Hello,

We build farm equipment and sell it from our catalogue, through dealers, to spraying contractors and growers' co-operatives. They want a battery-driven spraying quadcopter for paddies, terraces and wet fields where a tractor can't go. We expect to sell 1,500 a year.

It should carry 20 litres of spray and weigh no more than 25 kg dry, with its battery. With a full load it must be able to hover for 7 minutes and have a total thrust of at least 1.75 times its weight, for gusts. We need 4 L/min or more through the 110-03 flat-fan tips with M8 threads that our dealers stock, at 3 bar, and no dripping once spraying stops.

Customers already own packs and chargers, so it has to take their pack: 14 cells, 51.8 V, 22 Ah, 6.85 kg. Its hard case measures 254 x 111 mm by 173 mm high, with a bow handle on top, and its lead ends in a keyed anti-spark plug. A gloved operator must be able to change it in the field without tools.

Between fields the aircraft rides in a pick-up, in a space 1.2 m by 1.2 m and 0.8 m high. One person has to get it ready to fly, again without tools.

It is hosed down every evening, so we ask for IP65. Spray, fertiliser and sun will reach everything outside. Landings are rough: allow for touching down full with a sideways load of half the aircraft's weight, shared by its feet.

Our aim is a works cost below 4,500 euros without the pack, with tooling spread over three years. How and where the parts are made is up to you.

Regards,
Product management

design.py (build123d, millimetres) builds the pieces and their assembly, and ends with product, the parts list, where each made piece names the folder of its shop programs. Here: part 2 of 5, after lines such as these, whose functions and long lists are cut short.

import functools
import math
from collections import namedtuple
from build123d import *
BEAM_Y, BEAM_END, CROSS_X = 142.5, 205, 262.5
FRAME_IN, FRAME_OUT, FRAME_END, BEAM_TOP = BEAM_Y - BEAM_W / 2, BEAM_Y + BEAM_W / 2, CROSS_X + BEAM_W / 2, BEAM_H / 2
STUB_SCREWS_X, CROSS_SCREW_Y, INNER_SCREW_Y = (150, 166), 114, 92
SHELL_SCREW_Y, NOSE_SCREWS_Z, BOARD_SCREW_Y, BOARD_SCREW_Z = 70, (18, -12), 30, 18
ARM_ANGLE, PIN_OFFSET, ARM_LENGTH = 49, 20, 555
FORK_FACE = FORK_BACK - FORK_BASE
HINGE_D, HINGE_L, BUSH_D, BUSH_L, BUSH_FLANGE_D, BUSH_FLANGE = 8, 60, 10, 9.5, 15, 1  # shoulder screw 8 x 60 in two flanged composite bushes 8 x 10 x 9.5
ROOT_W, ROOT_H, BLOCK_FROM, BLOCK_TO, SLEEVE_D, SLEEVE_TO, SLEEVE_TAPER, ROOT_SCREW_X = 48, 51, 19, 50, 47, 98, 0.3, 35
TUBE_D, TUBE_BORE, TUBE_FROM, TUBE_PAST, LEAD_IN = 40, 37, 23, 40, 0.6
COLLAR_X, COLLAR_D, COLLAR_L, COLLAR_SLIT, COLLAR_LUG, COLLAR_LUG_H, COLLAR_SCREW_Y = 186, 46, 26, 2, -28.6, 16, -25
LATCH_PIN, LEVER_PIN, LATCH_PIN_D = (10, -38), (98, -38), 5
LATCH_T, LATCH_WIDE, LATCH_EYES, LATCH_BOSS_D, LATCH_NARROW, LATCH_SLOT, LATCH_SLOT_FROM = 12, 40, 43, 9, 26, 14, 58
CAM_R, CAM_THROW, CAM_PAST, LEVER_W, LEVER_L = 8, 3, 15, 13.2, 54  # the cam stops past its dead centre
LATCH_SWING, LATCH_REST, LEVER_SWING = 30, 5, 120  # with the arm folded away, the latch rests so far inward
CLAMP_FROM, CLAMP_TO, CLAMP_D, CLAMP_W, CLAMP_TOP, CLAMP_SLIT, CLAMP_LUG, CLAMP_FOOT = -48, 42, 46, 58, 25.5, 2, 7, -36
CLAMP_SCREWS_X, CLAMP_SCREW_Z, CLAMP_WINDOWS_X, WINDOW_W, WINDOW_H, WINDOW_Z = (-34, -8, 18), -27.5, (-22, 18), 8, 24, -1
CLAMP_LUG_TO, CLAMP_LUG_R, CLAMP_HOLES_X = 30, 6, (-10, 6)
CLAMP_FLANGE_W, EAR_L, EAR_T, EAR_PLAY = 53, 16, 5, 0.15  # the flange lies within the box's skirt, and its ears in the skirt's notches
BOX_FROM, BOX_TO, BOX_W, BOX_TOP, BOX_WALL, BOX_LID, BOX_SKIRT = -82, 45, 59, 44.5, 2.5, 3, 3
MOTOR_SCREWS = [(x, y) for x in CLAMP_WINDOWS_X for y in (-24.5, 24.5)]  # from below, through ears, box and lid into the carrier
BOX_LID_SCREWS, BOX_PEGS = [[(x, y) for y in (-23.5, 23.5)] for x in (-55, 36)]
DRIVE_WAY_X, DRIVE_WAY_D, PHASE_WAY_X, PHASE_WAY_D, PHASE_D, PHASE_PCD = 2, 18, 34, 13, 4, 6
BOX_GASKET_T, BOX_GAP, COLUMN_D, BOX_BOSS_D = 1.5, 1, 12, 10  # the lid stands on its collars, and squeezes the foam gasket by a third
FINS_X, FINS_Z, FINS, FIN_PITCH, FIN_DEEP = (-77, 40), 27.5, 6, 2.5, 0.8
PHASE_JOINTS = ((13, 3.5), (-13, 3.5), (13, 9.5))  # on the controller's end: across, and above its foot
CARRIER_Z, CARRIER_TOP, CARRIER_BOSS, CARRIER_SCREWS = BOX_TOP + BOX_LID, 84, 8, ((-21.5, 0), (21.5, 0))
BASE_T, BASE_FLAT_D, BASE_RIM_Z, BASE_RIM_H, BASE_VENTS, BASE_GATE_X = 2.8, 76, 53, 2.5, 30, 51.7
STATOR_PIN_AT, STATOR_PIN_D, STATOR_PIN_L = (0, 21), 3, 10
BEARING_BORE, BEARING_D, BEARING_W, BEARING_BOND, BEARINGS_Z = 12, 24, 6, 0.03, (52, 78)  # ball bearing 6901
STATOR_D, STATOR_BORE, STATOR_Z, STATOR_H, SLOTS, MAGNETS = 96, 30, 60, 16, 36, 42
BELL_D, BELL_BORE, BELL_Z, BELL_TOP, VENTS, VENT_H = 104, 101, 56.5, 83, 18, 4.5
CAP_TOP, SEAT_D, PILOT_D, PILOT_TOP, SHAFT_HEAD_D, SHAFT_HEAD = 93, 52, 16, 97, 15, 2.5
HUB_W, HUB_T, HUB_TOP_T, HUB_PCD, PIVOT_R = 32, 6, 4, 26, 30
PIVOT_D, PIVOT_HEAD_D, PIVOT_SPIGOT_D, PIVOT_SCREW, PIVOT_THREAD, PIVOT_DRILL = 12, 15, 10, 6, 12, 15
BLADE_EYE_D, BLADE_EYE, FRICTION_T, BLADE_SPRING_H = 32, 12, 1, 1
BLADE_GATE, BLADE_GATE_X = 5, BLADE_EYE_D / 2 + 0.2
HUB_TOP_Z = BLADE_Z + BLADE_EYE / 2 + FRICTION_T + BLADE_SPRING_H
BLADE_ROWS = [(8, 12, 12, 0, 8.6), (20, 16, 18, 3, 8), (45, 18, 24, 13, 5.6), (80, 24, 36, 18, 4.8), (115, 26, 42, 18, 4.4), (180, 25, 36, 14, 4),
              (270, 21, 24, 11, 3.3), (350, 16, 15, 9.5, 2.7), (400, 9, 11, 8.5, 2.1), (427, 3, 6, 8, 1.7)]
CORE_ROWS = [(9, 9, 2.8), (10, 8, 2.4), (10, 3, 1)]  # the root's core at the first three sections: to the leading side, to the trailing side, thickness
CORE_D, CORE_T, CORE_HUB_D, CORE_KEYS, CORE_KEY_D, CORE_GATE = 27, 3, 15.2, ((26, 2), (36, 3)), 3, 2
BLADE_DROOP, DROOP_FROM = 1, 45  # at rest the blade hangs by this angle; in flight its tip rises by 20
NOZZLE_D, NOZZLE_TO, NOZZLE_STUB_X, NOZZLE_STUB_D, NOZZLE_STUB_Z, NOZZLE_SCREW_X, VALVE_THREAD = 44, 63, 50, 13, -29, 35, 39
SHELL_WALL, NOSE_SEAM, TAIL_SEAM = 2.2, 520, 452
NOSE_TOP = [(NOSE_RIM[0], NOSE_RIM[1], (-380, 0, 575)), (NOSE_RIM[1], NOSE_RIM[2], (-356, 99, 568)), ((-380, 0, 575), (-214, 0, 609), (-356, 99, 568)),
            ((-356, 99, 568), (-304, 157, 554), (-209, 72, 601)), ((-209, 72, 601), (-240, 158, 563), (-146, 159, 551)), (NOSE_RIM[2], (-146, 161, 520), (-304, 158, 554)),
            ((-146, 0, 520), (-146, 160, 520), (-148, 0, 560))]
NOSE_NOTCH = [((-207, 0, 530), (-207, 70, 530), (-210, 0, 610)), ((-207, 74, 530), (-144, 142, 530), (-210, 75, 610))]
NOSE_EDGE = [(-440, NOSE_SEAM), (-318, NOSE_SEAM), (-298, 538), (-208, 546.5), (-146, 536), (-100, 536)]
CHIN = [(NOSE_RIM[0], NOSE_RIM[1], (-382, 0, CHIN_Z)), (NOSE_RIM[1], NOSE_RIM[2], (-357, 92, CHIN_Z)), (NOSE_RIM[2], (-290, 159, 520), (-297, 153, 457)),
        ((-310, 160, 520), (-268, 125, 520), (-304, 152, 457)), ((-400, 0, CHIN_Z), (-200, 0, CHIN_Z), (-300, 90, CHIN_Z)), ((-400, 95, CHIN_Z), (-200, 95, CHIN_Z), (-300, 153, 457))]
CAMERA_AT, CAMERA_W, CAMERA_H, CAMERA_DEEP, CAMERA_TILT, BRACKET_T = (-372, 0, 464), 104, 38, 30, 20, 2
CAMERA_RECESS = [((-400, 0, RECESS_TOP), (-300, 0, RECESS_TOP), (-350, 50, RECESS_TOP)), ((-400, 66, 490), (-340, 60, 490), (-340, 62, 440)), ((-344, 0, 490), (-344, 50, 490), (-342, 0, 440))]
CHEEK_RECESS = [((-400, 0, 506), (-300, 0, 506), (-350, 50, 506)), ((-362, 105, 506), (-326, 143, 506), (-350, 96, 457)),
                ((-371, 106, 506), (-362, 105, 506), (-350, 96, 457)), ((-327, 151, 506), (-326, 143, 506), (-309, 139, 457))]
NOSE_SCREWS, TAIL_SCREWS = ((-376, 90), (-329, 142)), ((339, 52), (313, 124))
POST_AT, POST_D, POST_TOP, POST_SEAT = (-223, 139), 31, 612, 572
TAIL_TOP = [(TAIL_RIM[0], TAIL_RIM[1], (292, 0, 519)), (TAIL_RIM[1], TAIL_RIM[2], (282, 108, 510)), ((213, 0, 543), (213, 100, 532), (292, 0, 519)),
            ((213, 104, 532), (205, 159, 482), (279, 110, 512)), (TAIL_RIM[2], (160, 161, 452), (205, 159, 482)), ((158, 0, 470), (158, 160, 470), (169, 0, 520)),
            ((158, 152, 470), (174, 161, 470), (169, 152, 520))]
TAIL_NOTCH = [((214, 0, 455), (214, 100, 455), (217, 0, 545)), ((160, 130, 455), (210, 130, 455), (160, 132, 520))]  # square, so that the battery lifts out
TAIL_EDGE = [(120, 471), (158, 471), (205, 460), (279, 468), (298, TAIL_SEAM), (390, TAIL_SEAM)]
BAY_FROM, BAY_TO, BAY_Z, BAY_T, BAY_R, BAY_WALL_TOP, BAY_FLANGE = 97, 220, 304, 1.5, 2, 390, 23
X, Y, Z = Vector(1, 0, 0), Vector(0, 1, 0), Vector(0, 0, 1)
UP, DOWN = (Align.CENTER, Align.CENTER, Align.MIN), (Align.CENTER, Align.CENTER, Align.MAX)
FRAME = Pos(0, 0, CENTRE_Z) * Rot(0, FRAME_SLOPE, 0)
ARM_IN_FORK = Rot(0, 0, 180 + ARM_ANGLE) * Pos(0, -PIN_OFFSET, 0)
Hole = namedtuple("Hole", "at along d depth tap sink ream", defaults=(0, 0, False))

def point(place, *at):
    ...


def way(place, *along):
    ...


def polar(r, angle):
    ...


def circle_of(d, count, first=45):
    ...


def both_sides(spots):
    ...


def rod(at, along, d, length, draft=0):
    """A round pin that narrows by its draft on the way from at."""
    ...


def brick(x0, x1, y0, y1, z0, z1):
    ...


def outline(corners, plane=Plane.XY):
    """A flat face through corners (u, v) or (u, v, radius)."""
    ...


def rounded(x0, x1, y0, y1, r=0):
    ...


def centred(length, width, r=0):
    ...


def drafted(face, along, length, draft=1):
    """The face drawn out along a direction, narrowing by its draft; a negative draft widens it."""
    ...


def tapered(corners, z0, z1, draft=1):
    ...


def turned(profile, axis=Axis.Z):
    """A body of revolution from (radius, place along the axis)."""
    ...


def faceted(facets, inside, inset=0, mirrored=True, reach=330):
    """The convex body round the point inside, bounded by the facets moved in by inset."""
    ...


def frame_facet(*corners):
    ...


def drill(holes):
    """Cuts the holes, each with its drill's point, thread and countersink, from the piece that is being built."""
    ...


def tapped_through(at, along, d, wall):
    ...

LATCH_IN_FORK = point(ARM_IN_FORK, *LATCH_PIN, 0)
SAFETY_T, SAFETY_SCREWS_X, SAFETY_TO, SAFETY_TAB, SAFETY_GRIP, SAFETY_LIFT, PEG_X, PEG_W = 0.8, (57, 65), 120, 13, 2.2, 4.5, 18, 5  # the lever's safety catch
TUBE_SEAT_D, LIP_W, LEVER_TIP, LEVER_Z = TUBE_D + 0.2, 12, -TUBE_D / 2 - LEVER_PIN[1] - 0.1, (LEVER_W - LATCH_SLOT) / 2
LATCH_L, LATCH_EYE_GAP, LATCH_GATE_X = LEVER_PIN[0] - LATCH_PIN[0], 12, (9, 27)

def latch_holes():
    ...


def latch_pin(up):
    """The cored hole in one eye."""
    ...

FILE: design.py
def make_latch(blank=False):
    """Swings on a screw in the fork and carries the cam lever; its origin is on that screw. Its heel stops it outward on the fork, its tail inward."""
    r, slot, wide, narrow, inner = LATCH_T / 2, LATCH_SLOT_FROM - LATCH_PIN[0], LATCH_WIDE / 2, LATCH_NARROW / 2, -ROOT_W / 2 - LATCH_PIN[1]
    half = [(9, LATCH_EYE_GAP / 2, 1), (-2 * r, LATCH_EYE_GAP / 2), (-2 * r, wide), (34, wide, 20), (slot + 2, narrow, 20), (LATCH_L + r + 1, narrow), (LATCH_L + r + 1, LATCH_SLOT / 2), (slot, LATCH_SLOT / 2, 1)]
    with BuildPart() as latch:
        shape = outline([*half, *[(c[0], -c[1], *c[2:]) for c in half[::-1]]], Plane.XZ)
        for side in (-1, 1):
            add(drafted(shape, side * Y, inner, 1.5))
        heel, tail = polar(10, 258 + LATCH_SWING), (LATCH_IN_FORK.Y - FORK_FACE) / math.sin(math.radians(ARM_ANGLE + LATCH_REST))
        side_view = outline([(-4.5, r, r), (tail + 0.1, 2.5, 1), (tail, 0), (-3, -r, r), (heel[0] - 0.2, -r), heel, (6, heel[1], 1), (8.5, -r), (LATCH_L + r, -r, r), (LATCH_L + r, r, r), (37, r), (33, inner), (25, inner), (21, r)])
        extrude(side_view, amount=wide + 1, both=True, mode=Mode.INTERSECT)
        for up in (-1, 1):
            pocket = [(12, up * 2, 1.5), (slot - 4, up * 2, 1.5), (slot - 4, up * (narrow - 2), 1.5), (33, up * (wide - 3.5), 6), (5.5, up * (wide - 3.5), 1.5), (5.5, up * 9, 1.5), (12, up * 9, 1)]
            add(drafted(outline(pocket, Plane.XZ.offset(-inner - 0.1)), -Y, inner + r - 3, 2), mode=Mode.SUBTRACT)
        add([rod((0, 0, up * (wide - 1)), up * Z, LATCH_BOSS_D, LATCH_EYES / 2 - wide + 1) for up in (-1, 1)])
        add([drafted(outline(rounded(*LATCH_GATE_X, wide - 1, LATCH_EYES / 2), Plane.XZ), side * Y, 2, 1) for side in (-1, 1)])  # a land for the gate
        add([latch_pin(-1), latch_pin(1)], mode=Mode.SUBTRACT)
        if not blank:
            drill(latch_holes())
    return latch.part


def lever_holes():
    return [Hole((0, 0, LEVER_W / 2), -Z, LATCH_PIN_D + 0.1, LEVER_W + 1)]


def lever_stop():
    """A rib on each face, round the end of the latch's cheek: one end meets the cheek's side when the lever is open, the other just past shut."""
    cheek = LATCH_T / 2
    with BuildSketch() as rib:
        Circle(cheek + 3.6)
        for angle in (-2, LEVER_SWING - 1):
            with Locations(Rot(0, 0, angle)):
                Rectangle(4 * cheek, LATCH_T, align=(Align.MAX, Align.CENTER), mode=Mode.SUBTRACT)
        Circle(cheek + 0.6, mode=Mode.SUBTRACT)
    return rib.sketch.faces().sort_by(Axis.Y)[-1]


def make_cam_lever(blank=False):
    """Hardened. Its origin is on its pin; shut, its pad lies on the arm tube, and its peg stands in the safety catch."""
    tip, cam = LEVER_TIP, polar(CAM_THROW, 180 + CAM_PAST)
    with BuildPart() as lever:
        handle = outline([(0, -3), (22, -3, 20), (LEVER_L - 14, 1, 20), (LEVER_L, -1, 2), (LEVER_L, 3.5, 2), (LEVER_L - 12, 8, 2), (LEVER_L - 14, tip, 1.5), (LEVER_L - 20, tip, 1.5), (LEVER_L - 22, 6, 3), (0, 6)])
        for up in (-1, 1):
            add(drafted(handle, up * Z, LEVER_W / 2, 1.5))
            add(rod((*cam, 0), up * Z, 2 * CAM_R, LEVER_W / 2))
            add(drafted(outline([(0, 0), polar(7.5, -10), polar(8, 30), polar(8, 65), polar(8, 100), polar(8, 130)]), up * Z, LEVER_W / 2, 1.5))
            add(drafted(lever_stop(), up * Z, LEVER_W / 2 + 3, 1))
        for up in (-1, 1):
            add(tapered([(23, -0.6, 1), (37.5, 2.6, 1), (37.5, 6, 1), (33.5, 6, 1), (32, 4, 1), (23, 4, 1)], up * (LEVER_W / 2 + 0.1), up * 1.5, 2), mode=Mode.SUBTRACT)
            add(rod((0, 0, up * LEVER_W / 2), -up * Z, LATCH_PIN_D - 0.4, LEVER_W / 2, 3), mode=Mode.SUBTRACT)
        half, under = PEG_W / 2, LATCH_NARROW / 2 - LEVER_Z
        peg = outline([(-half, 0), (half, 0), (half, under - 0.6), (1 - half, under + SAFETY_GRIP), (-half, under + SAFETY_GRIP)], Plane.YZ.offset(PEG_X))  # its slope lifts the catch as the lever shuts
        extrude(peg, amount=2, both=True)
        if not blank:
            drill(lever_holes())
    return lever.part


SAFETY_OUTLINE = [(SAFETY_SCREWS_X[0] - 4, -LATCH_T / 2, 2), (SAFETY_TO - 10, -LATCH_T / 2, 2), (SAFETY_TO - 10, -SAFETY_TAB, 3), (SAFETY_TO, -SAFETY_TAB, 3), (SAFETY_TO, LATCH_T / 2, 3), (SAFETY_SCREWS_X[0] - 4, LATCH_T / 2, 2)]
SAFETY_WINDOW, SAFETY_HOLE_D = rounded(LATCH_L + PEG_X - 3.2, LATCH_L + PEG_X + 2.8, -PEG_W / 2 - 0.5, PEG_W / 2 + 0.5, 0.5), 3.2


def make_safety_catch():
    """A leaf on the latch's cheek. The lever can't open until a finger lifts the tab by 4 mm, with 9 N."""
    with BuildPart() as leaf:
        extrude(outline(SAFETY_OUTLINE), amount=SAFETY_T)
        extrude(outline(SAFETY_WINDOW), amount=SAFETY_T, mode=Mode.SUBTRACT)
        add([rod((x, 0, 0), Z, SAFETY_HOLE_D, SAFETY_T) for x in SAFETY_SCREWS_X], mode=Mode.SUBTRACT)
    return leaf.part


SPRING_WIRE, SPRING_R, SPRING_HALF = 1, 3.25, LATCH_EYE_GAP / 2 - 0.8
SPRING_LEGS = (Vector(16, -(LATCH_T + SPRING_WIRE) / 2, SPRING_HALF), point(Pos(*LATCH_PIN).inverse() * ARM_IN_FORK.inverse(), LATCH_IN_FORK.X - 6.5, FORK_FACE - 0.4, -SPRING_HALF))


def make_latch_spring():
    """Torsion spring of 1 mm wire, wound up by 45 degrees as it sits."""
    with BuildPart() as spring:
        with BuildLine():
            coil = [Vector(*polar(SPRING_R, angle), SPRING_LEGS[1].Z + (k / 44) * (SPRING_LEGS[0].Z - SPRING_LEGS[1].Z)) for k, angle in enumerate(range(195, -1786, -45))]
            knee = Vector(6, SPRING_LEGS[0].Y, SPRING_LEGS[0].Z)
            wire = Spline(SPRING_LEGS[1], (SPRING_LEGS[1] + coil[0]) / 2, *coil, (coil[-1] + knee) / 2, knee + (coil[-1] - knee) * 0.2, *[knee + X * x for x in (1.6, 3, 5, 7.5)], SPRING_LEGS[0])
        with BuildSketch(Plane(wire @ 0, z_dir=wire % 0)):
            Circle(SPRING_WIRE / 2)
        sweep()
    return spring.part


def collar_section():
    """The hollow extrusion, before it is slit."""
    with BuildSketch(Plane.YZ) as section:
        Circle(COLLAR_D / 2)
        add(outline(rounded(COLLAR_LUG, 0, -COLLAR_LUG_H / 2, COLLAR_LUG_H / 2, 1)))
        Circle(TUBE_D / 2 + 0.05, mode=Mode.SUBTRACT)
    return section.sketch.face()


def collar_holes():
    lug = (COLLAR_LUG_H - COLLAR_SLIT) / 2
    return [Hole((0, COLLAR_SCREW_Y, COLLAR_LUG_H / 2), -Z, 3.2, lug + 0.3), Hole((0, COLLAR_SCREW_Y, -COLLAR_LUG_H / 2), Z, 3, lug + 2, lug + 1)]


def make_arm_collar():
    """One screw draws it shut on the tube; when the arm is folded, its lugs stand in the clip's mouth."""
    with BuildPart() as collar:
        extrude(collar_section(), amount=COLLAR_L / 2, both=True)
        add(brick(-COLLAR_L, COLLAR_L, COLLAR_LUG, 0, -COLLAR_SLIT / 2, COLLAR_SLIT / 2), mode=Mode.SUBTRACT)
        drill(collar_holes())
    return collar.part


def arm_tube(roll):
    """Roll-wrapped carbon tube, bought cut, chamfered and drilled; roll is the lean of the drive about it."""
    drive, r, end = Pos(ARM_LENGTH, 0, 0) * Rot(roll, 0, 0), TUBE_D / 2, ARM_LENGTH + TUBE_PAST
    with BuildPart() as tube:
        add(turned([(TUBE_BORE / 2, TUBE_FROM), (r - LEAD_IN, TUBE_FROM), (r, TUBE_FROM + 2 * LEAD_IN), (r, end - 2 * LEAD_IN), (r - LEAD_IN, end), (TUBE_BORE / 2, end)], Axis.X))
        add([rod((ROOT_SCREW_X, 0, -TUBE_D), Z, 4.2, 2 * TUBE_D),
             drive * rod((DRIVE_WAY_X, 0, 0), Z, DRIVE_WAY_D, TUBE_D), drive * rod((NOZZLE_SCREW_X, TUBE_D, 0), -Y, 3.1, 2 * TUBE_D)], mode=Mode.SUBTRACT)
    return tube.part


def make_hinge_bush():
    """Steel-backed bronze with PTFE, good for 9.5 kN; at full thrust each carries 3.7 kN."""
    bore, seat, flange, end = HINGE_D / 2 + 0.01, BUSH_D / 2 + 0.015, BUSH_FLANGE_D / 2, BUSH_FLANGE - BUSH_L
    with BuildPart() as bush:
        add(turned([(bore, BUSH_FLANGE, 0.8), (flange - LEAD_IN, BUSH_FLANGE), (flange, BUSH_FLANGE - LEAD_IN), (flange, 0), (seat, 0), (seat, end + LEAD_IN), (seat - 0.3, end), (bore, end)]))
    return bush.part


def make_hinge_bolt():
    return shoulder_screw(HINGE_D, HINGE_L, 6, 11, 13, 5.5)


def make_lever_pin():
    with BuildPart() as pin:
        Cylinder(LATCH_PIN_D / 2, LATCH_NARROW, align=UP)
        chamfer(pin.edges().filter_by(GeomType.CIRCLE), 0.5)
        Cylinder(LATCH_PIN_D / 2 - 1, LATCH_NARROW, align=UP, mode=Mode.SUBTRACT)
        add(brick(0, LATCH_PIN_D, -0.3, 0.3, 0, LATCH_NARROW), mode=Mode.SUBTRACT)
    return pin.part


# ---------------------------------------------------------------- drive

def clamp_section():
    """The hollow extrusion, before it is slit."""
    half = [(CLAMP_W / 2, CLAMP_TOP, 0.6), (CLAMP_W / 2, CLAMP_TOP - EAR_T, 0.6), (16, CLAMP_TOP - EAR_T, 1.5), (16, 8), (CLAMP_LUG, -20), (CLAMP_LUG, CLAMP_FOOT + 3, 0.6), (12, CLAMP_FOOT + 3, 0.6), (12, CLAMP_FOOT, 0.6)]
    with BuildSketch(Plane.YZ) as section:
        Circle(CLAMP_D / 2)
        add(outline([*half, *[(-c[0], *c[1:]) for c in half[::-1]]]))
        Circle(TUBE_D / 2 + 0.05, mode=Mode.SUBTRACT)
    return section.sketch.face()


def clamp_spans():
    """From where to where the flange is cut back between its ears."""
    ends = [CLAMP_FROM, *[x + end * EAR_L / 2 for x in CLAMP_WINDOWS_X for end in (-1, 1)], CLAMP_TO]
    return list(zip(ends[::2], ends[1::2]))


def clamp_holes():
    lug = CLAMP_LUG - CLAMP_SLIT / 2
    return [Hole((DRIVE_WAY_X, 0, CLAMP_TOP), -Z, DRIVE_WAY_D, 10), *[Hole((x, y, CLAMP_TOP), -Z, 4.3, EAR_T + 1) for x, y in MOTOR_SCREWS],
            *[Hole((NOZZLE_SCREW_X, side * CLAMP_D / 2, 0), -side * Y, 3.1, 4) for side in (-1, 1)],
            *[Hole((x, side * CLAMP_D / 2, WINDOW_Z), -side * Y, 4, 4) for x in CLAMP_HOLES_X for side in (-1, 1)],
            *[Hole((x, CLAMP_LUG, CLAMP_SCREW_Z), -Y, 4.5, lug + 0.5) for x in CLAMP_SCREWS_X], *[Hole((x, -CLAMP_LUG, CLAMP_SCREW_Z), Y, 4, lug + 2.5, lug + 1.4) for x in CLAMP_SCREWS_X]]


def make_tube_clamp():
    with BuildPart() as clamp:
        extrude(Pos(CLAMP_FROM, 0, 0) * clamp_section(), amount=CLAMP_TO - CLAMP_FROM, dir=X)
        with BuildSketch(Plane.XZ):
            with Locations(*[(x, WINDOW_Z) for x in CLAMP_WINDOWS_X]):
                SlotOverall(WINDOW_H, WINDOW_W, rotation=90)
            with Locations((CLAMP_LUG_TO, -CLAMP_D / 2)):
                RectangleRounded(CLAMP_D, CLAMP_D, CLAMP_LUG_R, align=(Align.MIN, Align.MAX))
        extrude(amount=CLAMP_D, both=True, mode=Mode.SUBTRACT)
        add([brick(x0, x1, *sorted((side * CLAMP_FLANGE_W / 2, side * CLAMP_W)), 0, CLAMP_TOP) for x0, x1 in clamp_spans() for side in (-1, 1)], mode=Mode.SUBTRACT)
        add(brick(CLAMP_FROM, CLAMP_TO, -CLAMP_SLIT / 2, CLAMP_SLIT / 2, CLAMP_FOOT, 0), mode=Mode.SUBTRACT)
        drill(clamp_holes())
    return clamp.part


BOX_FLOOR, BOX_RIM, PEG_D = CLAMP_TOP + BOX_WALL, BOX_TOP - BOX_GAP, 4
LID_COLLARS = [*[(x, y, 7) for x, y in MOTOR_SCREWS], *[(x, y, 5.6) for x, y in BOX_LID_SCREWS]]


def box_room():
    return tapered(rounded(BOX_FROM + BOX_WALL, BOX_TO - BOX_WALL, BOX_WALL - BOX_W / 2, BOX_W / 2 - BOX_WALL, 2), BOX_RIM, BOX_FLOOR, 2)


def box_holes():
    return [Hole((x, y, BOX_RIM), -Z, 3, 9.5, 7.5) for x, y in BOX_LID_SCREWS]


def box_pins():
    """The cored holes for the motor screws and the lid's."""
    return [*[rod((x, y, CLAMP_TOP), Z, 4.3, BOX_RIM - CLAMP_TOP, -1.5) for x, y in MOTOR_SCREWS], *[rod((x, y, BOX_RIM), -Z, 2.4, 8, 2.1) for x, y in BOX_LID_SCREWS]]


def box_grooves(side):
    """The grooves between the cooling fins of one side."""
    return [drafted(outline(rounded(*FINS_X, z - FIN_PITCH / 3, z + FIN_PITCH / 3), Plane.XZ.offset(-side * BOX_W / 2)), -side * Y, FIN_DEEP + (BOX_RIM - z) * math.tan(math.radians(1.5)), 12)
            for z in (FINS_Z + k * FIN_PITCH for k in range(FINS))]


def make_controller_box(blank=False):
    """The four motor screws run through columns in its walls, so that neither its floor nor its lid is bent by the thrust."""
    bottom, inside, skirt = CLAMP_TOP - BOX_SKIRT, BOX_RIM - BOX_FLOOR + 0.5, CLAMP_FLANGE_W / 2 + EAR_PLAY
    with BuildPart() as box:
        add(tapered(rounded(BOX_FROM, BOX_TO, -BOX_W / 2, BOX_W / 2, 4), BOX_RIM, bottom, 1.5))
        add(box_room(), mode=Mode.SUBTRACT)
        add([rod((x, y, BOX_FLOOR - 0.5), Z, d, inside, 2) & brick(BOX_FROM, BOX_TO, 1 - BOX_W / 2, BOX_W / 2 - 1, 0, BOX_TOP)
             for spots, d in ((BOX_PEGS, 8), (BOX_LID_SCREWS, BOX_BOSS_D + 0.6), (MOTOR_SCREWS, COLUMN_D + 0.6)) for x, y in spots])
        add([tapered(rounded(x - 3.6, x + 3.6, *sorted((y, y * 1.2))), BOX_FLOOR - 0.5, BOX_RIM, 2) for x, y in BOX_LID_SCREWS + BOX_PEGS])
        add(tapered(rounded(BOX_FROM + 2.8, CLAMP_TO + 0.3, -skirt, skirt), CLAMP_TOP, bottom - 1, -3), mode=Mode.SUBTRACT)
        add([tapered(rounded(x - EAR_L / 2 - EAR_PLAY, x + EAR_L / 2 + EAR_PLAY, -BOX_W, BOX_W), CLAMP_TOP, bottom - 1, -3) for x in CLAMP_WINDOWS_X], mode=Mode.SUBTRACT)
        add(box_grooves(-1) + box_grooves(1), mode=Mode.SUBTRACT)
        add([*box_pins(), *[rod((x, y, CLAMP_TOP), Z, 5.6, 6, 3) for x, y in BOX_LID_SCREWS]], mode=Mode.SUBTRACT)
        add([rod((DRIVE_WAY_X, 0, BOX_FLOOR), -Z, DRIVE_WAY_D + 0.2, BOX_WALL, 2), *[rod((x, y, BOX_RIM), -Z, PEG_D + 0.2, 10, 3) for x, y in BOX_PEGS]], mode=Mode.SUBTRACT)
        if not blank:
            drill(box_holes())
    return box.part

def box_gasket_inside():
    """Along the rim, and round the inner side of each screw's collar."""
    x0, x1, half = BOX_FROM + BOX_WALL, BOX_TO - BOX_WALL, BOX_W / 2 - BOX_WALL
    bays = sorted((x, y - d / 2 + 0.3, d / 2 - 0.3) for spots, d in ((MOTOR_SCREWS, COLUMN_D), (BOX_LID_SCREWS, BOX_BOSS_D)) for x, y in spots if y > 0)
    side = [(x0, half, 2), *[c for x, y, r in bays for c in ((x - r, half, 1), (x - r, y, r - 0.5), (x + r, y, r - 0.5), (x + r, half, 1))], (x1, half, 2)]
    return [*side, *[(x, -y, r) for x, y, r in side[::-1]]]


BOX_GASKET_OUTLINE = rounded(BOX_FROM, BOX_TO, -BOX_W / 2, BOX_W / 2, 4)


def make_box_gasket():
    """Closed-cell EPDM foam."""
    with BuildPart() as gasket:
        extrude(outline(BOX_GASKET_OUTLINE), amount=BOX_GASKET_T)
        extrude(outline(box_gasket_inside()), amount=BOX_GASKET_T, mode=Mode.SUBTRACT)
        add([rod((x, y, 0), Z, d + 0.2, BOX_GASKET_T) for x, y, d in LID_COLLARS], mode=Mode.SUBTRACT)
    return gasket.part


def lid_hoods(inset):
    """Two hoods over the controller's capacitors."""
    return [tapered(rounded(BOX_FROM + 0.5 + inset, -62 - inset, y0 + inset, y1 - inset, 3.5 - inset), CARRIER_Z - 0.5 - inset * 1.25, 54 - inset, 3) for y0, y1 in ((4, BOX_W / 2 - 0.5), (0.5 - BOX_W / 2, -4))]


def lid_pins():
    """The cored holes."""
    collared = [*[(x, y, 3.2) for x, y in BOX_LID_SCREWS], *[(x, y, 4.3) for x, y in MOTOR_SCREWS]]
    plain = [*[(x, y, 3.2) for x, y in CARRIER_SCREWS], (PHASE_WAY_X, 0, PHASE_WAY_D)]
    return [rod((x, y, CARRIER_Z), -Z, d + 0.25, deep, 2) for holes, deep in ((collared, BOX_LID + BOX_GAP), (plain, BOX_LID)) for x, y, d in holes]


def make_controller_lid():
    """Two pegs locate it on the box, a collar round each screw bears on the box through the gasket, and a ring on its top centres the carrier."""
    pilot = BEARING_D / 2 - 0.1
    with BuildPart() as lid:
        add(tapered(rounded(BOX_FROM, BOX_TO, -BOX_W / 2, BOX_W / 2, 4), BOX_TOP, CARRIER_Z, 2))
        add(lid_hoods(0))
        add([tapered(rounded(-61, -47, y - 1.1, y + 1.1, 0.8), CARRIER_Z - 0.5, CARRIER_Z + 3, 3) for y in (-15, -7.5, 0, 7.5, 15)])
        add([turned([(pilot - 2.6, CARRIER_Z), (pilot, CARRIER_Z), (pilot - 0.1, CARRIER_Z + 2, 0.5), (pilot - 2.4, CARRIER_Z + 2)]), *[rod((x, y, BOX_TOP), -Z, PEG_D + 0.15, 3 + BOX_GAP, 4) for x, y in BOX_PEGS]])
        add([rod((x, y, BOX_TOP), -Z, d, BOX_GAP, 3) for x, y, d in LID_COLLARS])
        add(lid_hoods(2), mode=Mode.SUBTRACT)
        add(lid_pins(), mode=Mode.SUBTRACT)
    return lid.part


def make_speed_controller():
    """Potted field-oriented controller on its heat spreader, with capacitors and three solder cups for the phase leads, each in its glue-lined sleeve."""
    with BuildPart() as esc:
        add([brick(-77, -14, -15, 15, 0, 3), brick(-78, -13, -14, 14, 3, 6.5), brick(-78, -64, -19, 19, 3, 6.5)])
        add([brick(x, x + 6, y, y + 8, 6.5, 8.5) for x in range(-58, -22, 9) for y in (-13, 5)])
        add([rod((-71, y, 6.5), Z, 11, 12.5) for y in (-13, 13)])
        add([brick(-20, -14, -16, 16, 3, 13), *[rod((-14, y, z), X, 5.6, 9) for y, z in PHASE_JOINTS]])
    return esc.part


def carrier_outside(blank=False):
    """From the shoulder under the stator to the top."""
    seat, stock = STATOR_BORE / 2 - 0.02, 0.3 * blank
    return [(seat + 1.5, STATOR_Z + stock), (seat + 2.4 * stock, STATOR_Z + stock), *([(seat + stock, CARRIER_TOP)] if blank else [(seat, CARRIER_TOP - 0.8), (seat - 0.8, CARRIER_TOP)])]


def carrier_inside(blank=False):
    seat, land, upper, lower = (BEARING_D + BEARING_BOND) / 2, 11, BEARINGS_Z[1], BEARINGS_Z[0] + BEARING_W
    if blank:
        return [(seat - 0.3, CARRIER_TOP), (seat - 0.55, upper + 0.3), (land - 0.3, upper + 0.3), (land - 0.7, (upper + lower) / 2), (land - 0.3, lower - 0.3), (seat - 0.7, lower - 0.3), (seat - 0.3, CARRIER_Z + 0.8), (seat + 0.5, CARRIER_Z)]
    return [(seat + 0.5, CARRIER_TOP), (seat, CARRIER_TOP - 0.5), (seat, upper), (land, upper), (land, lower), (seat, lower), (seat, CARRIER_Z + 0.5), (seat + 0.5, CARRIER_Z)]


def base_underside():
    return [(BASE_FLAT_D / 2, CARRIER_Z), (BELL_D / 2 - 2, BASE_RIM_Z), (BELL_D / 2, BASE_RIM_Z)]


def carrier_holes():
    return [*[tapped_through((x, y, CARRIER_Z), Z, 4, CARRIER_BOSS) for x, y in MOTOR_SCREWS], *[tapped_through((x, y, CARRIER_Z), Z, 3, CARRIER_BOSS - 2) for x, y in CARRIER_SCREWS],
            Hole((*STATOR_PIN_AT, STATOR_Z - 1), -Z, STATOR_PIN_D, STATOR_PIN_L / 2 + 1.5, ream=True)]


def make_stator_carrier(blank=False):
    """The motor's base: a dish with a ring of vents, and the bearings' tube, ribbed to the four screws."""
    floor, rim, tube, first = CARRIER_Z + BASE_T, BASE_RIM_Z + BASE_RIM_H, STATOR_BORE / 2 + 1.8, 180 / BASE_VENTS
    with BuildPart() as carrier:
        add(turned([*carrier_inside(blank), *base_underside(), (BELL_D / 2 - 0.1, rim), (BELL_D / 2 - 3, rim), (BASE_FLAT_D / 2 - 0.6, floor), (tube, floor), *carrier_outside(blank)]))
        split(bisect_by=Plane.YZ.offset(BASE_GATE_X), keep=Keep.BOTTOM)  # a flat for the gate
        for x, y in MOTOR_SCREWS:
            reach, angle = math.hypot(x, y), math.degrees(math.atan2(y, x))
            slope = Plane((reach - 4, 0, CARRIER_Z + CARRIER_BOSS), z_dir=(1, 0, 3))
            add(tapered(rounded(tube - 2, reach - 2.5, -2.2, 2.2), floor - 0.5, STATOR_Z - 1, 2).split(slope, Keep.BOTTOM).rotate(Axis.Z, angle))
        bosses = [*[(at, 9, CARRIER_Z + CARRIER_BOSS) for at in MOTOR_SCREWS], *[(at, 7, CARRIER_Z + CARRIER_BOSS - 2) for at in CARRIER_SCREWS], (STATOR_PIN_AT, 7, STATOR_Z - 1)]
        add([rod((*at, floor - 0.5), Z, d, top - floor + 0.5, 2) for at, d, top in bosses])
        add(tapered(rounded(-2.2, 2.2, tube - 2, STATOR_PIN_AT[1]), floor - 0.5, STATOR_Z - 1, 2))
        vent = tapered(rounded(BASE_FLAT_D / 2 + 2, BELL_D / 2 - 3.5, -2.8, 2.8, 1.5), rim, CARRIER_Z, 3)
        add([vent.rotate(Axis.Z, first + 2 * first * k) for k in range(BASE_VENTS) if 0 < k < BASE_VENTS - 1], mode=Mode.SUBTRACT)
        add([rod((PHASE_WAY_X, 0, CARRIER_Z), Z, PHASE_WAY_D + 1.4, CARRIER_BOSS, -2.5), *[rod((x, y, CARRIER_Z), Z, 2.5, CARRIER_BOSS, -2) for x, y in MOTOR_SCREWS]], mode=Mode.SUBTRACT)
        if not blank:
            drill(carrier_holes())
    return carrier.part


def make_stator_pin():
    """Clocks the stator, so that its leads stand over their grommet."""
    with BuildPart() as pin:
        Cylinder(STATOR_PIN_D / 2, STATOR_PIN_L, align=UP)
        chamfer(pin.edges().filter_by(GeomType.CIRCLE), 0.3)
    return pin.part


SHAFT_D, SHAFT_TOP, SHAFT_SCREW, SHAFT_THREAD, SHAFT_DRILL = BEARING_BORE - 0.01, PILOT_TOP - 0.3, 5, 12, 15


def shaft_outside():
    r, z = SHAFT_D / 2, BEARINGS_Z[0]
    return [(SHAFT_HEAD_D / 2, z - SHAFT_HEAD), (SHAFT_HEAD_D / 2, z), (r, z), (r, SHAFT_TOP - 0.6), (r - 0.6, SHAFT_TOP)]


def make_rotor_shaft():
    """Its head carries the lift into the lower bearing."""
    with BuildPart() as shaft:
        with BuildSketch(Plane.XZ):
            Polygon((0, BEARINGS_Z[0] - SHAFT_HEAD), *shaft_outside(), (0, SHAFT_TOP), align=None)
        revolve(axis=Axis.Z)
        drill([Hole((0, 0, SHAFT_TOP), -Z, SHAFT_SCREW, SHAFT_DRILL, SHAFT_THREAD)])
    return shaft.part


SPACER_D, SPACER_BORE, SPACER_L = 15, 12.1, BEARINGS_Z[1] - BEARINGS_Z[0] - BEARING_W


def make_bearing_spacer():
    """It stands between the inner rings, so that the shaft's screw doesn't load the balls."""
    return washer(SPACER_BORE, SPACER_D, SPACER_L)


def bearing_ring(bore, outside):
    with BuildPart() as ring:
        Cylinder(outside / 2, BEARING_W, align=UP)
        Cylinder(bore / 2, BEARING_W, align=UP, mode=Mode.SUBTRACT)
    return ring.part


def make_bearing_inner():
    return bearing_ring(BEARING_BORE, 15.8)


def make_bearing_outer():
    with BuildPart() as ring:
        add(turned([(8, 0.3), (10.2, 0.3), (10.2, 0), (BEARING_D / 2, 0), (BEARING_D / 2, BEARING_W), (10.2, BEARING_W), (10.2, BEARING_W - 0.3), (8, BEARING_W - 0.3)]))
    return ring.part


def make_stator_core():
    """Laminations with 36 teeth, on a spoked hub."""
    with BuildPart() as core:
        with BuildSketch(Plane.XY.offset(STATOR_Z)):
            Circle(STATOR_D / 2)
            Circle(STATOR_D / 2 - 1.5, mode=Mode.SUBTRACT)
            with PolarLocations(STATOR_D / 2, SLOTS, 180 / SLOTS):
                Rectangle(5, 2, mode=Mode.SUBTRACT)
            with PolarLocations(40.5, SLOTS):
                Rectangle(13, 3)
            Circle(35)
            Circle(30, mode=Mode.SUBTRACT)
            with PolarLocations(24, 6, 30):
                Rectangle(14, 4)
            Circle(18)
            Circle(STATOR_BORE / 2, mode=Mode.SUBTRACT)
            with Locations(STATOR_PIN_AT):
                Circle(3.5)
                Circle(STATOR_PIN_D / 2 + 0.1, mode=Mode.SUBTRACT)
        extrude(amount=STATOR_H)
    return core.part


def make_stator_winding():
    with BuildPart() as winding:
        with Locations((0, 0, STATOR_Z + STATOR_H / 2)):
            with PolarLocations(40.6, SLOTS):
                Box(11, 5.8, STATOR_H + 6)
                Box(11, 3, STATOR_H, mode=Mode.SUBTRACT)
        add(turned([(32, STATOR_Z - 2.5), (37, STATOR_Z - 2.5), (37, STATOR_Z - 0.5), (32, STATOR_Z - 0.5)]))
    return winding.part


def make_magnet_ring():
    with BuildPart() as ring:
        add(turned([(BELL_BORE / 2, BELL_Z), (BELL_D / 2 - 0.6, BELL_Z), (BELL_D / 2, BELL_Z + 0.6), (BELL_D / 2, BELL_TOP), (BELL_BORE / 2 + 0.5, BELL_TOP), (BELL_BORE / 2, BELL_TOP - 0.8)]))
        with Locations((0, 0, STATOR_Z + STATOR_H / 2)):
            with PolarLocations(STATOR_D / 2 + 1.7, MAGNETS):
                Box(2.4, 6, STATOR_H + 2)
    return ring.part


CAP_BORE, CAP_CORE_D, CAP_SPIGOT_D, CAP_SPIGOT_Z, CAP_RIM_Z, CAP_STOCK = BEARING_BORE, 10.4, BELL_BORE - 0.06, BELL_TOP - 3.5, BELL_TOP + VENT_H, 0.4


def pilot_outside():
    """0.02 under the hub plate's reamed bore, with a lead-in."""
    r = PILOT_D / 2 - 0.01
    return [(r, CAP_TOP), (r, PILOT_TOP - 0.4), (r - 0.4, PILOT_TOP)]


def cap_holes():
    return [tapped_through((x, y, CAP_TOP), -Z, 4, 7) for x, y in circle_of(HUB_PCD, 4)]


def make_bell_cap(blank=False):
    """A shallow cone on posts: the gaps between them are the vents, and their ends are bonded into the magnet ring. The propeller's seat and pilot are turned true to the bore."""
    r, stock, bore = BELL_D / 2, CAP_STOCK * blank, CAP_BORE / 2
    hole = [(CAP_CORE_D / 2, PILOT_TOP + stock), (bore - 0.3, CARRIER_TOP - stock)] if blank else [(bore, PILOT_TOP), (bore, CARRIER_TOP)]
    seat = [(SEAT_D / 2 - 3, CAP_TOP + stock), (PILOT_D / 2 + stock + 0.15, CAP_TOP + stock), (PILOT_D / 2 + stock - 0.1, PILOT_TOP + stock)] if blank else pilot_outside()
    with BuildPart() as cap:
        add(turned([(47.8, CAP_SPIGOT_Z), (CAP_SPIGOT_D / 2 + stock * 0.5, CAP_SPIGOT_Z), (CAP_SPIGOT_D / 2 + stock, BELL_TOP - stock), (r - 0.15, BELL_TOP - stock), (r, CAP_RIM_Z), (r - 1, CAP_RIM_Z + 1), (47.3, CAP_RIM_Z + 1)]))
        post = tapered(rounded(45, r + 2, -2.8, 2.8), CAP_RIM_Z + 1, CAP_SPIGOT_Z - 1, 2)
        add(Compound([post.rotate(Axis.Z, k * 360 / VENTS) for k in range(VENTS)]), mode=Mode.INTERSECT)
        add(turned([*hole, (7.6, CARRIER_TOP - stock), (8, CAP_TOP - 7), (18, CAP_TOP - 7, 1), (22, CAP_TOP - 2.5, 2), (27, CAP_TOP - 2.5), (47, CAP_RIM_Z), (r, CAP_RIM_Z), (r - 0.1, CAP_RIM_Z + 2, 1),
                    (SEAT_D / 2, CAP_TOP), *seat]))
        if not blank:
            drill(cap_holes())
    return cap.part


def hub_outline():
    return centred(HUB_W, 2 * PIVOT_R + HUB_W, 14)


def hub_holes():
    return [Hole((0, 0, 0), Z, PILOT_D, HUB_T + 2, sink=PILOT_D + 1, ream=True), *[Hole((0, y, 0), Z, PIVOT_D, HUB_T + 2, sink=PIVOT_HEAD_D, ream=True) for y in (-PIVOT_R, PIVOT_R)],
            *[Hole((x, y, HUB_T), -Z, 4.3, HUB_T + 1) for x, y in circle_of(HUB_PCD, 4)]]


def make_hub_plate():
    with BuildPart() as plate:
        extrude(outline(hub_outline()), amount=HUB_T)
        drill(hub_holes())
    return plate.part


HUB_WAIST, HUB_WINDOW = 40, centred(28, 28, 4.5)
HUB_TOP_OUTLINE = [(side * x, side * y, r) for side in (1, -1) for x, y, r in ((HUB_W / 2 - 1, -PIVOT_R - HUB_W / 2, 13), (HUB_WAIST / 2 + 1, 0, 60), (HUB_W / 2 - 1, PIVOT_R + HUB_W / 2, 13))]


def hub_top_holes():
    return [Hole((0, y, 0), Z, PIVOT_SPIGOT_D, HUB_TOP_T + 2, ream=True) for y in (-PIVOT_R, PIVOT_R)]


def make_hub_top_plate():
    """Clamped on the two pins' shoulders: it ties one blade's pull to the other's. The hub's four screws pass its window, so the propeller is fitted whole."""
    with BuildPart() as plate:
        extrude(outline(HUB_TOP_OUTLINE), amount=HUB_TOP_T)
        extrude(outline(HUB_WINDOW), amount=HUB_TOP_T, mode=Mode.SUBTRACT)
        drill(hub_top_holes())
    return plate.part


def blade_drop(x):
    return max(x - DROOP_FROM, 0) * math.tan(math.radians(BLADE_DROOP))


def camber_line(y, x, lead, trail, pitch, thick):
    """The height of a section's middle, y ahead of the blade's axis."""
    s = (lead - y) / (lead + trail)
    return y * math.tan(math.radians(pitch)) - blade_drop(x) + thick * s * (1 - s) * min(pitch / 7, 1)


def blade_section(x, lead, trail, pitch, thick, hand):
    """A cambered aerofoil with narrow lands at both edges."""
    sides = []
    for up in (1, -1):
        spots = []
        for s in (0, 0.03, 0.12, 0.3, 0.55, 0.8, 1):
            y, land = lead - s * (lead + trail), 1.2 - 0.4 * s
            spots.append(Vector(x, hand * y, camber_line(y, x, lead, trail, pitch, thick) + up * (land + (thick - 1.1) * 2.6 * math.sqrt(s) * (1 - s)) / 2))
        sides.append(spots)
    top, bottom = sides
    steps = [0, 0.06, 0.16, 0.33, 0.56, 0.8, 1]
    return Wire([Edge.make_spline(top, parameters=steps), Edge.make_line(top[-1], bottom[-1]), Edge.make_spline(bottom[::-1], parameters=[1 - s for s in steps[::-1]]), Edge.make_line(bottom[0], top[0])])


def core_chords(hand):
    """Both edges of the core's tongue on the camber line, and its thickness, at each section."""
    return [(*[Vector(row[0], hand * y, camber_line(y, *row)) for y in (lead, -trail)], thick) for row, (lead, trail, thick) in zip(BLADE_ROWS, CORE_ROWS)]


def core_notch():
    """On the side that the pin doesn't load; it clocks the core in the blade's mould."""
    return brick(0, CORE_HUB_D / 2, -1, 1, BLADE_EYE / 2 - 1, BLADE_EYE / 2)


def blade_core(hand):
    """The first shot of the blade's root, in the same nylon: the eye's bore, a flange, and a tongue with two keying holes that runs out in the neck."""
    bore, hub = PIVOT_D / 2 + 0.1, CORE_HUB_D / 2
    half = [(bore, BLADE_EYE / 2), (hub - 0.1, BLADE_EYE / 2), (hub, CORE_T / 2), (CORE_D / 2, CORE_T / 2)]
    with BuildPart() as core:
        add(turned([*half, *[(r, -z) for r, z in half[::-1]]]))
        add(Solid.make_loft([Wire.make_polygon([a + Z * t / 2, b + Z * t / 2, b - Z * t / 2, a - Z * t / 2]) for a, b, t in core_chords(hand)], ruled=True))
        add([core_notch(), *[rod((x, hand * y, -BLADE_EYE / 2), Z, CORE_KEY_D, BLADE_EYE) for x, y in CORE_KEYS]], mode=Mode.SUBTRACT)
    return core.part


def core_as_moulded(hand):
    """With the stub that is left of its gate."""
    return blade_core(hand) + brick(-CORE_D / 2 - 0.1, 1 - CORE_D / 2, *[end * CORE_GATE / 2 for end in (-1, 1)] * 2)


def blade_outside(hand):
    with BuildPart() as one:
        add(Solid.make_loft([blade_section(*row, hand) for row in BLADE_ROWS]))
        add(turned([(PIVOT_D / 2 + 0.1, -BLADE_EYE / 2), (BLADE_EYE_D / 2 - 0.2, -BLADE_EYE / 2), (BLADE_EYE_D / 2, 0), (BLADE_EYE_D / 2 - 0.2, BLADE_EYE / 2), (PIVOT_D / 2 + 0.1, BLADE_EYE / 2)]))
        add(brick(-BLADE_GATE_X, 1 - BLADE_GATE_X, *[end * BLADE_GATE / 2 for end in (-1, 1)] * 2))  # a land for the gate
        add(core_notch(), mode=Mode.SUBTRACT)
    return one.part


def blade(hand):
    """hand 1 turns anticlockwise, seen from above. It is moulded over its hot core, so that eye and neck are solid and no shot is thick enough to leave a void.
    At 4300 rpm they carry 3.2 kN and the lift, with 43 MPa in the neck (28 in hover); the faces between the shots run along that stress."""
    with BuildPart() as one:
        add(blade_outside(hand))
        add(core_as_moulded(hand), mode=Mode.SUBTRACT)
    return one.part


def make_ccw_blade():
    return blade(1)


def make_cw_blade():
    return blade(-1)


def make_ccw_blade_core():
    return blade_core(1)


def make_cw_blade_core():
    return blade_core(-1)


PIVOT_SHOULDER = HUB_TOP_Z - CAP_TOP
PIVOT_TOP = PIVOT_SHOULDER + HUB_TOP_T - 0.3


def pivot_outside():
    """From the head up: the seat in the hub plate, 0.04 tight, the blade's journal, and the spigot in the top plate."""
    seat, journal, spigot, cone = PIVOT_D / 2 + 0.02, PIVOT_D / 2 - 0.03, PIVOT_SPIGOT_D / 2 - 0.015, (PIVOT_HEAD_D - PIVOT_D) / 2
    return [(PIVOT_HEAD_D / 2 - 0.2, 0.2), (seat, cone - 0.02), (seat, HUB_T - 0.5), (journal, HUB_T), (journal, PIVOT_SHOULDER), (spigot, PIVOT_SHOULDER), (spigot, PIVOT_TOP - 0.5), (spigot - 0.5, PIVOT_TOP)]


def make_pivot_pin():
    """Pressed into the hub plate from below."""
    with BuildPart() as pin:
        add(turned([(0, pivot_outside()[0][1]), *pivot_outside(), (0, PIVOT_TOP)]))
        drill([Hole((0, 0, PIVOT_TOP), -Z, PIVOT_SCREW, PIVOT_DRILL, PIVOT_THREAD)])
    return pin.part


def make_pivot_screw():
    with BuildPart() as bolt:
        add([screw("ISO7380", PIVOT_SCREW, 10), turned([(0, 0), (6.8, 0), (6.8, 1.2, 0.5), (0, 1.2)])])
    return bolt.part


def make_blade_spring():
    """Bowed washer, 1.6 high when free."""
    r, thick = 11, 0.5
    bow = BLADE_SPRING_H - thick + 0.25
    with BuildPart() as spring:
        with BuildSketch(Plane.XZ):
            with BuildLine():
                under = ThreePointArc((-r - 0.1, -0.01), (0, bow), (r + 0.1, -0.01))
                over = ThreePointArc((-r - 0.1, thick - 0.01), (0, bow + thick), (r + 0.1, thick - 0.01))
                Line(under @ 0, over @ 0)
                Line(under @ 1, over @ 1)
            make_face()
        extrude(amount=2 * r, both=True)
        Cylinder(r, 2 * r, mode=Mode.INTERSECT)
        Cylinder(PIVOT_D / 2 + 0.2, 2 * r, mode=Mode.SUBTRACT)
    return spring.part


def washer(bore, outside, thick):
    with BuildPart() as ring:
        Cylinder(outside / 2, thick, align=UP)
        Cylinder(bore / 2, thick, align=UP, mode=Mode.SUBTRACT)
    return ring.part


PORT_X, PORT_AT, PORT_D, PORT_DEEP, INLET_Y, PASSAGE_D = 35.5, (4, -3), 10, 9, 6.3, 3.4
CHAMBER_FLOOR, CHAMBER_R, LEDGE_R, VALVE_SEAT, SEAT_R, SEAT_STOCK = 47.5, 14.5, 17, 55.5, 4, 0.4
VALVE_PITCH, VALVE_DEPTH, VALVE_RIBS, DIAPHRAGM_R, DIAPHRAGM_T, DIAPHRAGM_SQUEEZE, VALVE_LIFT = 1, 5.8, 12, 18.7, 1.2, 0.3, 1
TIP_WASHER, TIP_GAP = (8, 13, 1.5), 1.2


def nozzle_chamber(blank=False):
    """The ring chamber round the seat, and the cap's bore; a groove outside the ledge keeps the walls even."""
    bore, face, deep = (VALVE_THREAD - VALVE_PITCH) / 2, VALVE_SEAT + SEAT_STOCK * blank, CLAMP_TO + 2.5
    room = turned([(0, NOZZLE_TO), (bore, NOZZLE_TO), (bore - 0.2, deep), (LEDGE_R + 0.15, deep), (LEDGE_R, face), (CHAMBER_R, face), (CHAMBER_R - 0.1, CHAMBER_FLOOR),
                   (SEAT_R + 0.1, CHAMBER_FLOOR), (SEAT_R, face), (0, face)], Axis.X)
    duct = drafted(outline(rounded(-3.7, 3.7, -NOZZLE_D / 2, 0), Plane.YZ.offset(deep - 1)), X, NOZZLE_STUB_X + 3.6 - deep + 1, 0.6)
    return (room - duct).solid()


def nozzle_pins():
    """The inlet from the port into the ring chamber, and the bore of the seat."""
    return [rod((CHAMBER_FLOOR + 0.5, INLET_Y, PORT_AT[1]), -X, PASSAGE_D, CHAMBER_FLOOR + 0.5 - PORT_X - PORT_DEEP, 0.6), rod((NOZZLE_TO, 0, 0), -X, 4.3, NOZZLE_TO - NOZZLE_STUB_X + 2, 0.6)]


def nozzle_outlet():
    """From the stub up to the bore of the seat."""
    return Pos(NOZZLE_STUB_X, 0, 0) * turned([(0, NOZZLE_STUB_Z), (3.2, NOZZLE_STUB_Z), (3.1, NOZZLE_STUB_Z + 9), (PASSAGE_D / 2, NOZZLE_STUB_Z + 9.8), (PASSAGE_D / 2 - 0.2, -1), (0, -1)])


def nozzle_holes():
    return [Hole((NOZZLE_STUB_X, 0, NOZZLE_STUB_Z), Z, 8, 9.6, 7.7), Hole((PORT_X, *PORT_AT), X, PORT_D, PORT_DEEP, PORT_DEEP - 1.5),
            *[Hole((NOZZLE_SCREW_X, side * TUBE_BORE / 2, 0), -side * Y, 2.3, deep) for side, deep in ((-1, 9), (1, 5.6))]]


def make_nozzle_body(blank=False):
    """The hose feeds the ring chamber, and the tip leaves from the middle seat. The pressure bears on 500 of the diaphragm's 550 mm2, so the valve opens at 0.5 bar and shuts at 0.45."""
    r, plug, back = NOZZLE_D / 2, TUBE_BORE / 2 - 0.1, CHAMBER_FLOOR - 2.5
    with BuildPart() as body:
        add(turned([(0, back), (CHAMBER_R + 0.2, back), (CHAMBER_R + 0.3, CLAMP_TO), (r - 0.2, CLAMP_TO, 0.8), (r, NOZZLE_STUB_X), (r - 0.2, NOZZLE_TO), (0, NOZZLE_TO)], Axis.X))
        add(rod((NOZZLE_STUB_X, 0, NOZZLE_STUB_Z), Z, NOZZLE_STUB_D, 10))
        add(nozzle_chamber(blank), mode=Mode.SUBTRACT)
        add(turned([(plug - 3, CLAMP_TO + 1), (plug, CLAMP_TO + 1), (plug - 0.15, 30.6), (plug - 0.7, 30), (plug - 2.8, 30)], Axis.X))
        add(drafted(outline(rounded(1 - plug, -10.3, -2.6, 2.6, 1), Plane.YZ.offset(CLAMP_TO + 1)), -X, 12, 0.6))  # rib for the screw
        add(drafted(outline(rounded(-CHAMBER_R - 1, -10.3, -2.6, 2.6, 1), Plane.YZ.offset(CLAMP_TO + 1)), X, back - CLAMP_TO, -0.6))
        add([drafted(outline(rounded(y, plug - 1, -2.2, 2.2, 1), Plane.YZ.offset(CLAMP_TO + 1)), -X, long, 0.6) for y, long in ((11.8, 12), (9.5, CLAMP_TO + 1 - PORT_X))])
        add(drafted(outline(rounded(9.5, CHAMBER_R + 1, -2.2, 2.2, 1), Plane.YZ.offset(CLAMP_TO + 1)), X, back - CLAMP_TO, -0.6))
        add(rod((back + 1, *PORT_AT), -X, 15.2, back + 1 - PORT_X, 0.6))  # port M10 x 1
        add(drafted(outline(rounded(-2.6, 2.6, -plug - 2, -plug - 0.1, 0.6), Plane.YZ.offset(CLAMP_TO)), X, 3.6, 1), mode=Mode.SUBTRACT)  # keeps the wall behind the stub even
        add([*nozzle_pins(), nozzle_outlet(), rod((PORT_X, *PORT_AT), X, 8.6, PORT_DEEP, 0.6)], mode=Mode.SUBTRACT)
        if not blank:
            add(turned([(8, NOZZLE_TO), (VALVE_THREAD / 2, NOZZLE_TO), (VALVE_THREAD / 2, NOZZLE_TO - VALVE_DEPTH), (8, NOZZLE_TO - VALVE_DEPTH)], Axis.X), mode=Mode.SUBTRACT)
            drill(nozzle_holes())
    return body.part


def make_valve_diaphragm():
    """Its rim is the chamber's seal."""
    wet = [(0, VALVE_SEAT + VALVE_LIFT), (7, VALVE_SEAT + VALVE_LIFT), (CHAMBER_R - 1, VALVE_SEAT), (DIAPHRAGM_R, VALVE_SEAT)]
    with BuildPart() as diaphragm:
        add(turned([*wet, *[(r, x + DIAPHRAGM_T) for r, x in wet[::-1]]], Axis.X))
    return diaphragm.part


def make_drip_valve():
    """Screw cap with its plunger and a spring of 25 N. Screwed home on the body's rim, its nose squeezes the diaphragm on the ledge by a quarter."""
    nose, plunger = VALVE_SEAT + DIAPHRAGM_T - DIAPHRAGM_SQUEEZE, VALVE_SEAT + VALVE_LIFT + DIAPHRAGM_T
    with BuildPart() as cap:
        add(turned([(0, plunger), (6, plunger), (7, NOZZLE_TO - 2), (CHAMBER_R - 0.5, NOZZLE_TO - 2), (CHAMBER_R, nose), (DIAPHRAGM_R, nose), (DIAPHRAGM_R, NOZZLE_TO - 4.8), (VALVE_THREAD / 2, NOZZLE_TO - 4.8),
                    (VALVE_THREAD / 2, NOZZLE_TO), (20.5, NOZZLE_TO), (20, NOZZLE_TO + 3.5, 2), (15, NOZZLE_TO + 5.5, 1), (14, NOZZLE_TO + 4), (7, NOZZLE_TO + 4), (6, NOZZLE_TO + 7, 1), (0, NOZZLE_TO + 7)], Axis.X))
        grip = Solid.extrude(outline([(NOZZLE_TO, 18), (NOZZLE_TO, NOZZLE_D / 2 - 0.3), (NOZZLE_TO + 3.5, NOZZLE_D / 2 - 0.6, 1.5), (NOZZLE_TO + 5, 18)], Plane.XY.offset(-1)), Z * 2)
        add([grip.rotate(Axis.X, k * 360 / VALVE_RIBS) for k in range(VALVE_RIBS)])
    return cap.part


def make_hose_fitting():
    """Push-in fitting."""
    with BuildPart() as fitting:
        with BuildSketch():
            RegularPolygon(6.5, 6, major_radius=False)
        extrude(amount=5)
        add(turned([(0, -6), (PORT_D / 2, -6), (PORT_D / 2, 0), (6, 0), (6, 18.5), (4, 18.5), (4, 19.6), (5.5, 19.6), (5.5, 21), (0, 21)]))
        add([rod((0, 0, -6), Z, 4.5, 9), rod((0, 0, 2.5), Z, BUNDLE["hose"][0] + 0.1, 19)], mode=Mode.SUBTRACT)
    return fitting.part


def make_nozzle_tip():
    with BuildPart() as tip:
        add(turned([(1.5, 7), (4, 7), (4, 0), (6.5, 0), (6.5, -8, 1), (0.6, -8), (0.6, -4), (1.5, -3)]))
        add(brick(-7, 7, -1.5, 1.5, -9, -5.5), mode=Mode.SUBTRACT)
    return tip.part


# ---------------------------------------------------------------- shells, drawn in the aircraft's own frame

NOSE_IN, CHIN_IN, TAIL_IN, PAN_IN, TANK_IN = (-300, 0, 540), (-320, 0, 490), (250, 0, 470), (300, 0, 430), (-30, 0, 580)
CHIN_BACK = frame_facet((-FRAME_END, 0, 0), (-FRAME_END, 50, 0), (-FRAME_END, 0, 50))
PAN_FLOOR = frame_facet(*[(x, y, -BEAM_TOP - SHELL_WALL) for x, y in ((250, 0), (250, 50), (300, 0))])
CHIN_TAB_W, CHIN_TAB_TOP, WELL_D = 2 * SHELL_SCREW_Y + 30, 27, 6.6
PAN_TAB_W, PAN_TAB_FROM, PAN_FRONT = 2 * SHELL_SCREW_Y + 24, CROSS_X - 10, FRAME_END + 0.3


def under_edge(edge):
    """All that lies below a shell's lower edge."""
    return Solid.extrude(outline([(-700, edge[0][1]), *edge[1:-1], (700, edge[-1][1]), (700, 0), (-700, 0)], Plane.XZ.offset(400)), Y * 800)


@functools.cache
def nose_body(inset=0):
    return faceted(NOSE_TOP, NOSE_IN, inset).cut(faceted(NOSE_NOTCH, TANK_IN, -inset)).solid()


@functools.cache
def tail_body(inset=0):
    return faceted(TAIL_TOP, TAIL_IN, inset).cut(faceted(TAIL_NOTCH, TANK_IN, -inset)).solid()


def screw_wells(spots, seam):
    return [turned([(0, seam + 40), (WELL_D / 2 + 0.6, seam + 40), (WELL_D / 2, seam + 2.5), (1.6, seam + 2.5), (1.6, seam), (0, seam)]).translate((x, y, 0)) for x, y in both_sides(spots)]


def well_bosses(spots, seam, body):
    return [rod((x, y, seam), Z, WELL_D + 3.6, 40, -1) & body for x, y in both_sides(spots)]

def post_sockets():
    r = POST_D / 2 - 2
    return [turned([(0, POST_SEAT + 30), (r + 3, POST_SEAT + 30), (r + 2.4, POST_SEAT), (r, POST_SEAT), (r - 0.25, POST_SEAT - 13), (5, POST_SEAT - 13), (4.9, POST_SEAT - 15), (0, POST_SEAT - 15)]).translate((x, y, 0)) for x, y in both_sides([POST_AT])]


def make_nose_cover():
    with BuildPart() as cover:
        add(nose_body())
        for x, y in both_sides([POST_AT]):
            add(rod((x, y, POST_SEAT - 14), Z, POST_D + 1, 14, 1))
        add(nose_body(SHELL_WALL), mode=Mode.SUBTRACT)
        add(under_edge(NOSE_EDGE), mode=Mode.SUBTRACT)
        add(well_bosses(NOSE_SCREWS, NOSE_SEAM, nose_body(1)))
        for x, y in both_sides([POST_AT]):
            add(rod((x, y, POST_SEAT - 15), Z, POST_D - 0.6, 15, -1))
            add(rod((x, y, POST_SEAT - 2), Z, POST_D + 4, 12) & nose_body(1))
        add(screw_wells(NOSE_SCREWS, NOSE_SEAM) + post_sockets(), mode=Mode.SUBTRACT)
    return cover.part


LUG_W, LUG_T, LUG_SEAT, WING_X = 14, 2.4, BEAM_TOP + BAY_T, TAIL_EDGE[1][0]
LIMITER_D, LIMITER_FLANGE_D, LIMITER_FLANGE = 6, 8.5, 0.8


def lug_room(side):
    """All that lies over the seat of a lug, as far as the back of the wing's front wall."""
    y = side * BEAM_Y
    return brick(140, WING_X + SHELL_WALL, y - LUG_W / 2, y + LUG_W / 2, 460, 472).split(Plane(FRAME * Pos(0, 0, LUG_SEAT)), Keep.TOP)


def make_tail_cover():
    """A lug in front of each wing is screwed to the beam, so that a push on the tail doesn't bend the pan's tab."""
    with BuildPart() as cover:
        add(tail_body())
        add(tail_body(SHELL_WALL), mode=Mode.SUBTRACT)
        add(under_edge(TAIL_EDGE), mode=Mode.SUBTRACT)
        add(well_bosses(TAIL_SCREWS, TAIL_SEAM, tail_body(1)))
        for side in (-1, 1):
            add(lug_room(side) & (FRAME * brick(STUB_SCREWS_X[0] - 6, BEAM_END, -FRAME_OUT, FRAME_OUT, LUG_SEAT, LUG_SEAT + LUG_T)))
            add(lug_room(side).split(Plane.YZ.offset(WING_X + 0.5), Keep.TOP))
            add(rod(point(FRAME, STUB_SCREWS_X[0], side * BEAM_Y, LUG_SEAT + LUG_T / 2) + Z * 3, -Z, LIMITER_D + 0.9, 6, 1), mode=Mode.SUBTRACT)
        add(screw_wells(TAIL_SCREWS, TAIL_SEAM), mode=Mode.SUBTRACT)
    return cover.part


def make_lug_sleeve():
    """It stands in the tail cover's lug, so that the frame's screw clamps steel."""
    with BuildPart() as sleeve:
        add(turned([(2.15, 0), (LIMITER_D / 2, 0), (LIMITER_D / 2, LUG_T), (LIMITER_FLANGE_D / 2, LUG_T), (LIMITER_FLANGE_D / 2, LUG_T + LIMITER_FLANGE), (2.15, LUG_T + LIMITER_FLANGE)]))
    return sleeve.part


@functools.cache
def chin_body(inset=0):
    cheek = faceted(CHEEK_RECESS, (-345, 135, 480), -inset, mirrored=False, reach=80)
    body = faceted([*CHIN, CHIN_BACK], CHIN_IN, inset).cut(faceted(CAMERA_RECESS, CAMERA_AT, -inset))
    return body.cut(cheek, cheek.mirror(Plane.XZ)).solid()


def screw_bosses(spots, top, body, d=5.8):
    """Bosses for 2.9 mm thread-forming screws, from top down to the wall."""
    return [rod((x, y, top), -Z, d, 70, -0.55) & body for x, y in both_sides(spots)]


def pilots(spots, top, depth):
    return [rod((x, y, top), -Z, 2.35, depth) for x, y in both_sides(spots)]


def chin_holes():
    return [Hole(point(FRAME, -FRAME_END, side * SHELL_SCREW_Y, z), way(FRAME, -1, 0, 0), 4.5, SHELL_WALL + 1) for side in (-1, 1) for z in NOSE_SCREWS_Z]


def chin_tab():
    return FRAME * Solid.extrude(outline([(-CHIN_TAB_W / 2 - 6, -14), (CHIN_TAB_W / 2 + 6, -14), (CHIN_TAB_W / 2, CHIN_TAB_TOP, 4), (-CHIN_TAB_W / 2, CHIN_TAB_TOP, 4)], Plane.YZ.offset(-FRAME_END)), -X * SHELL_WALL)
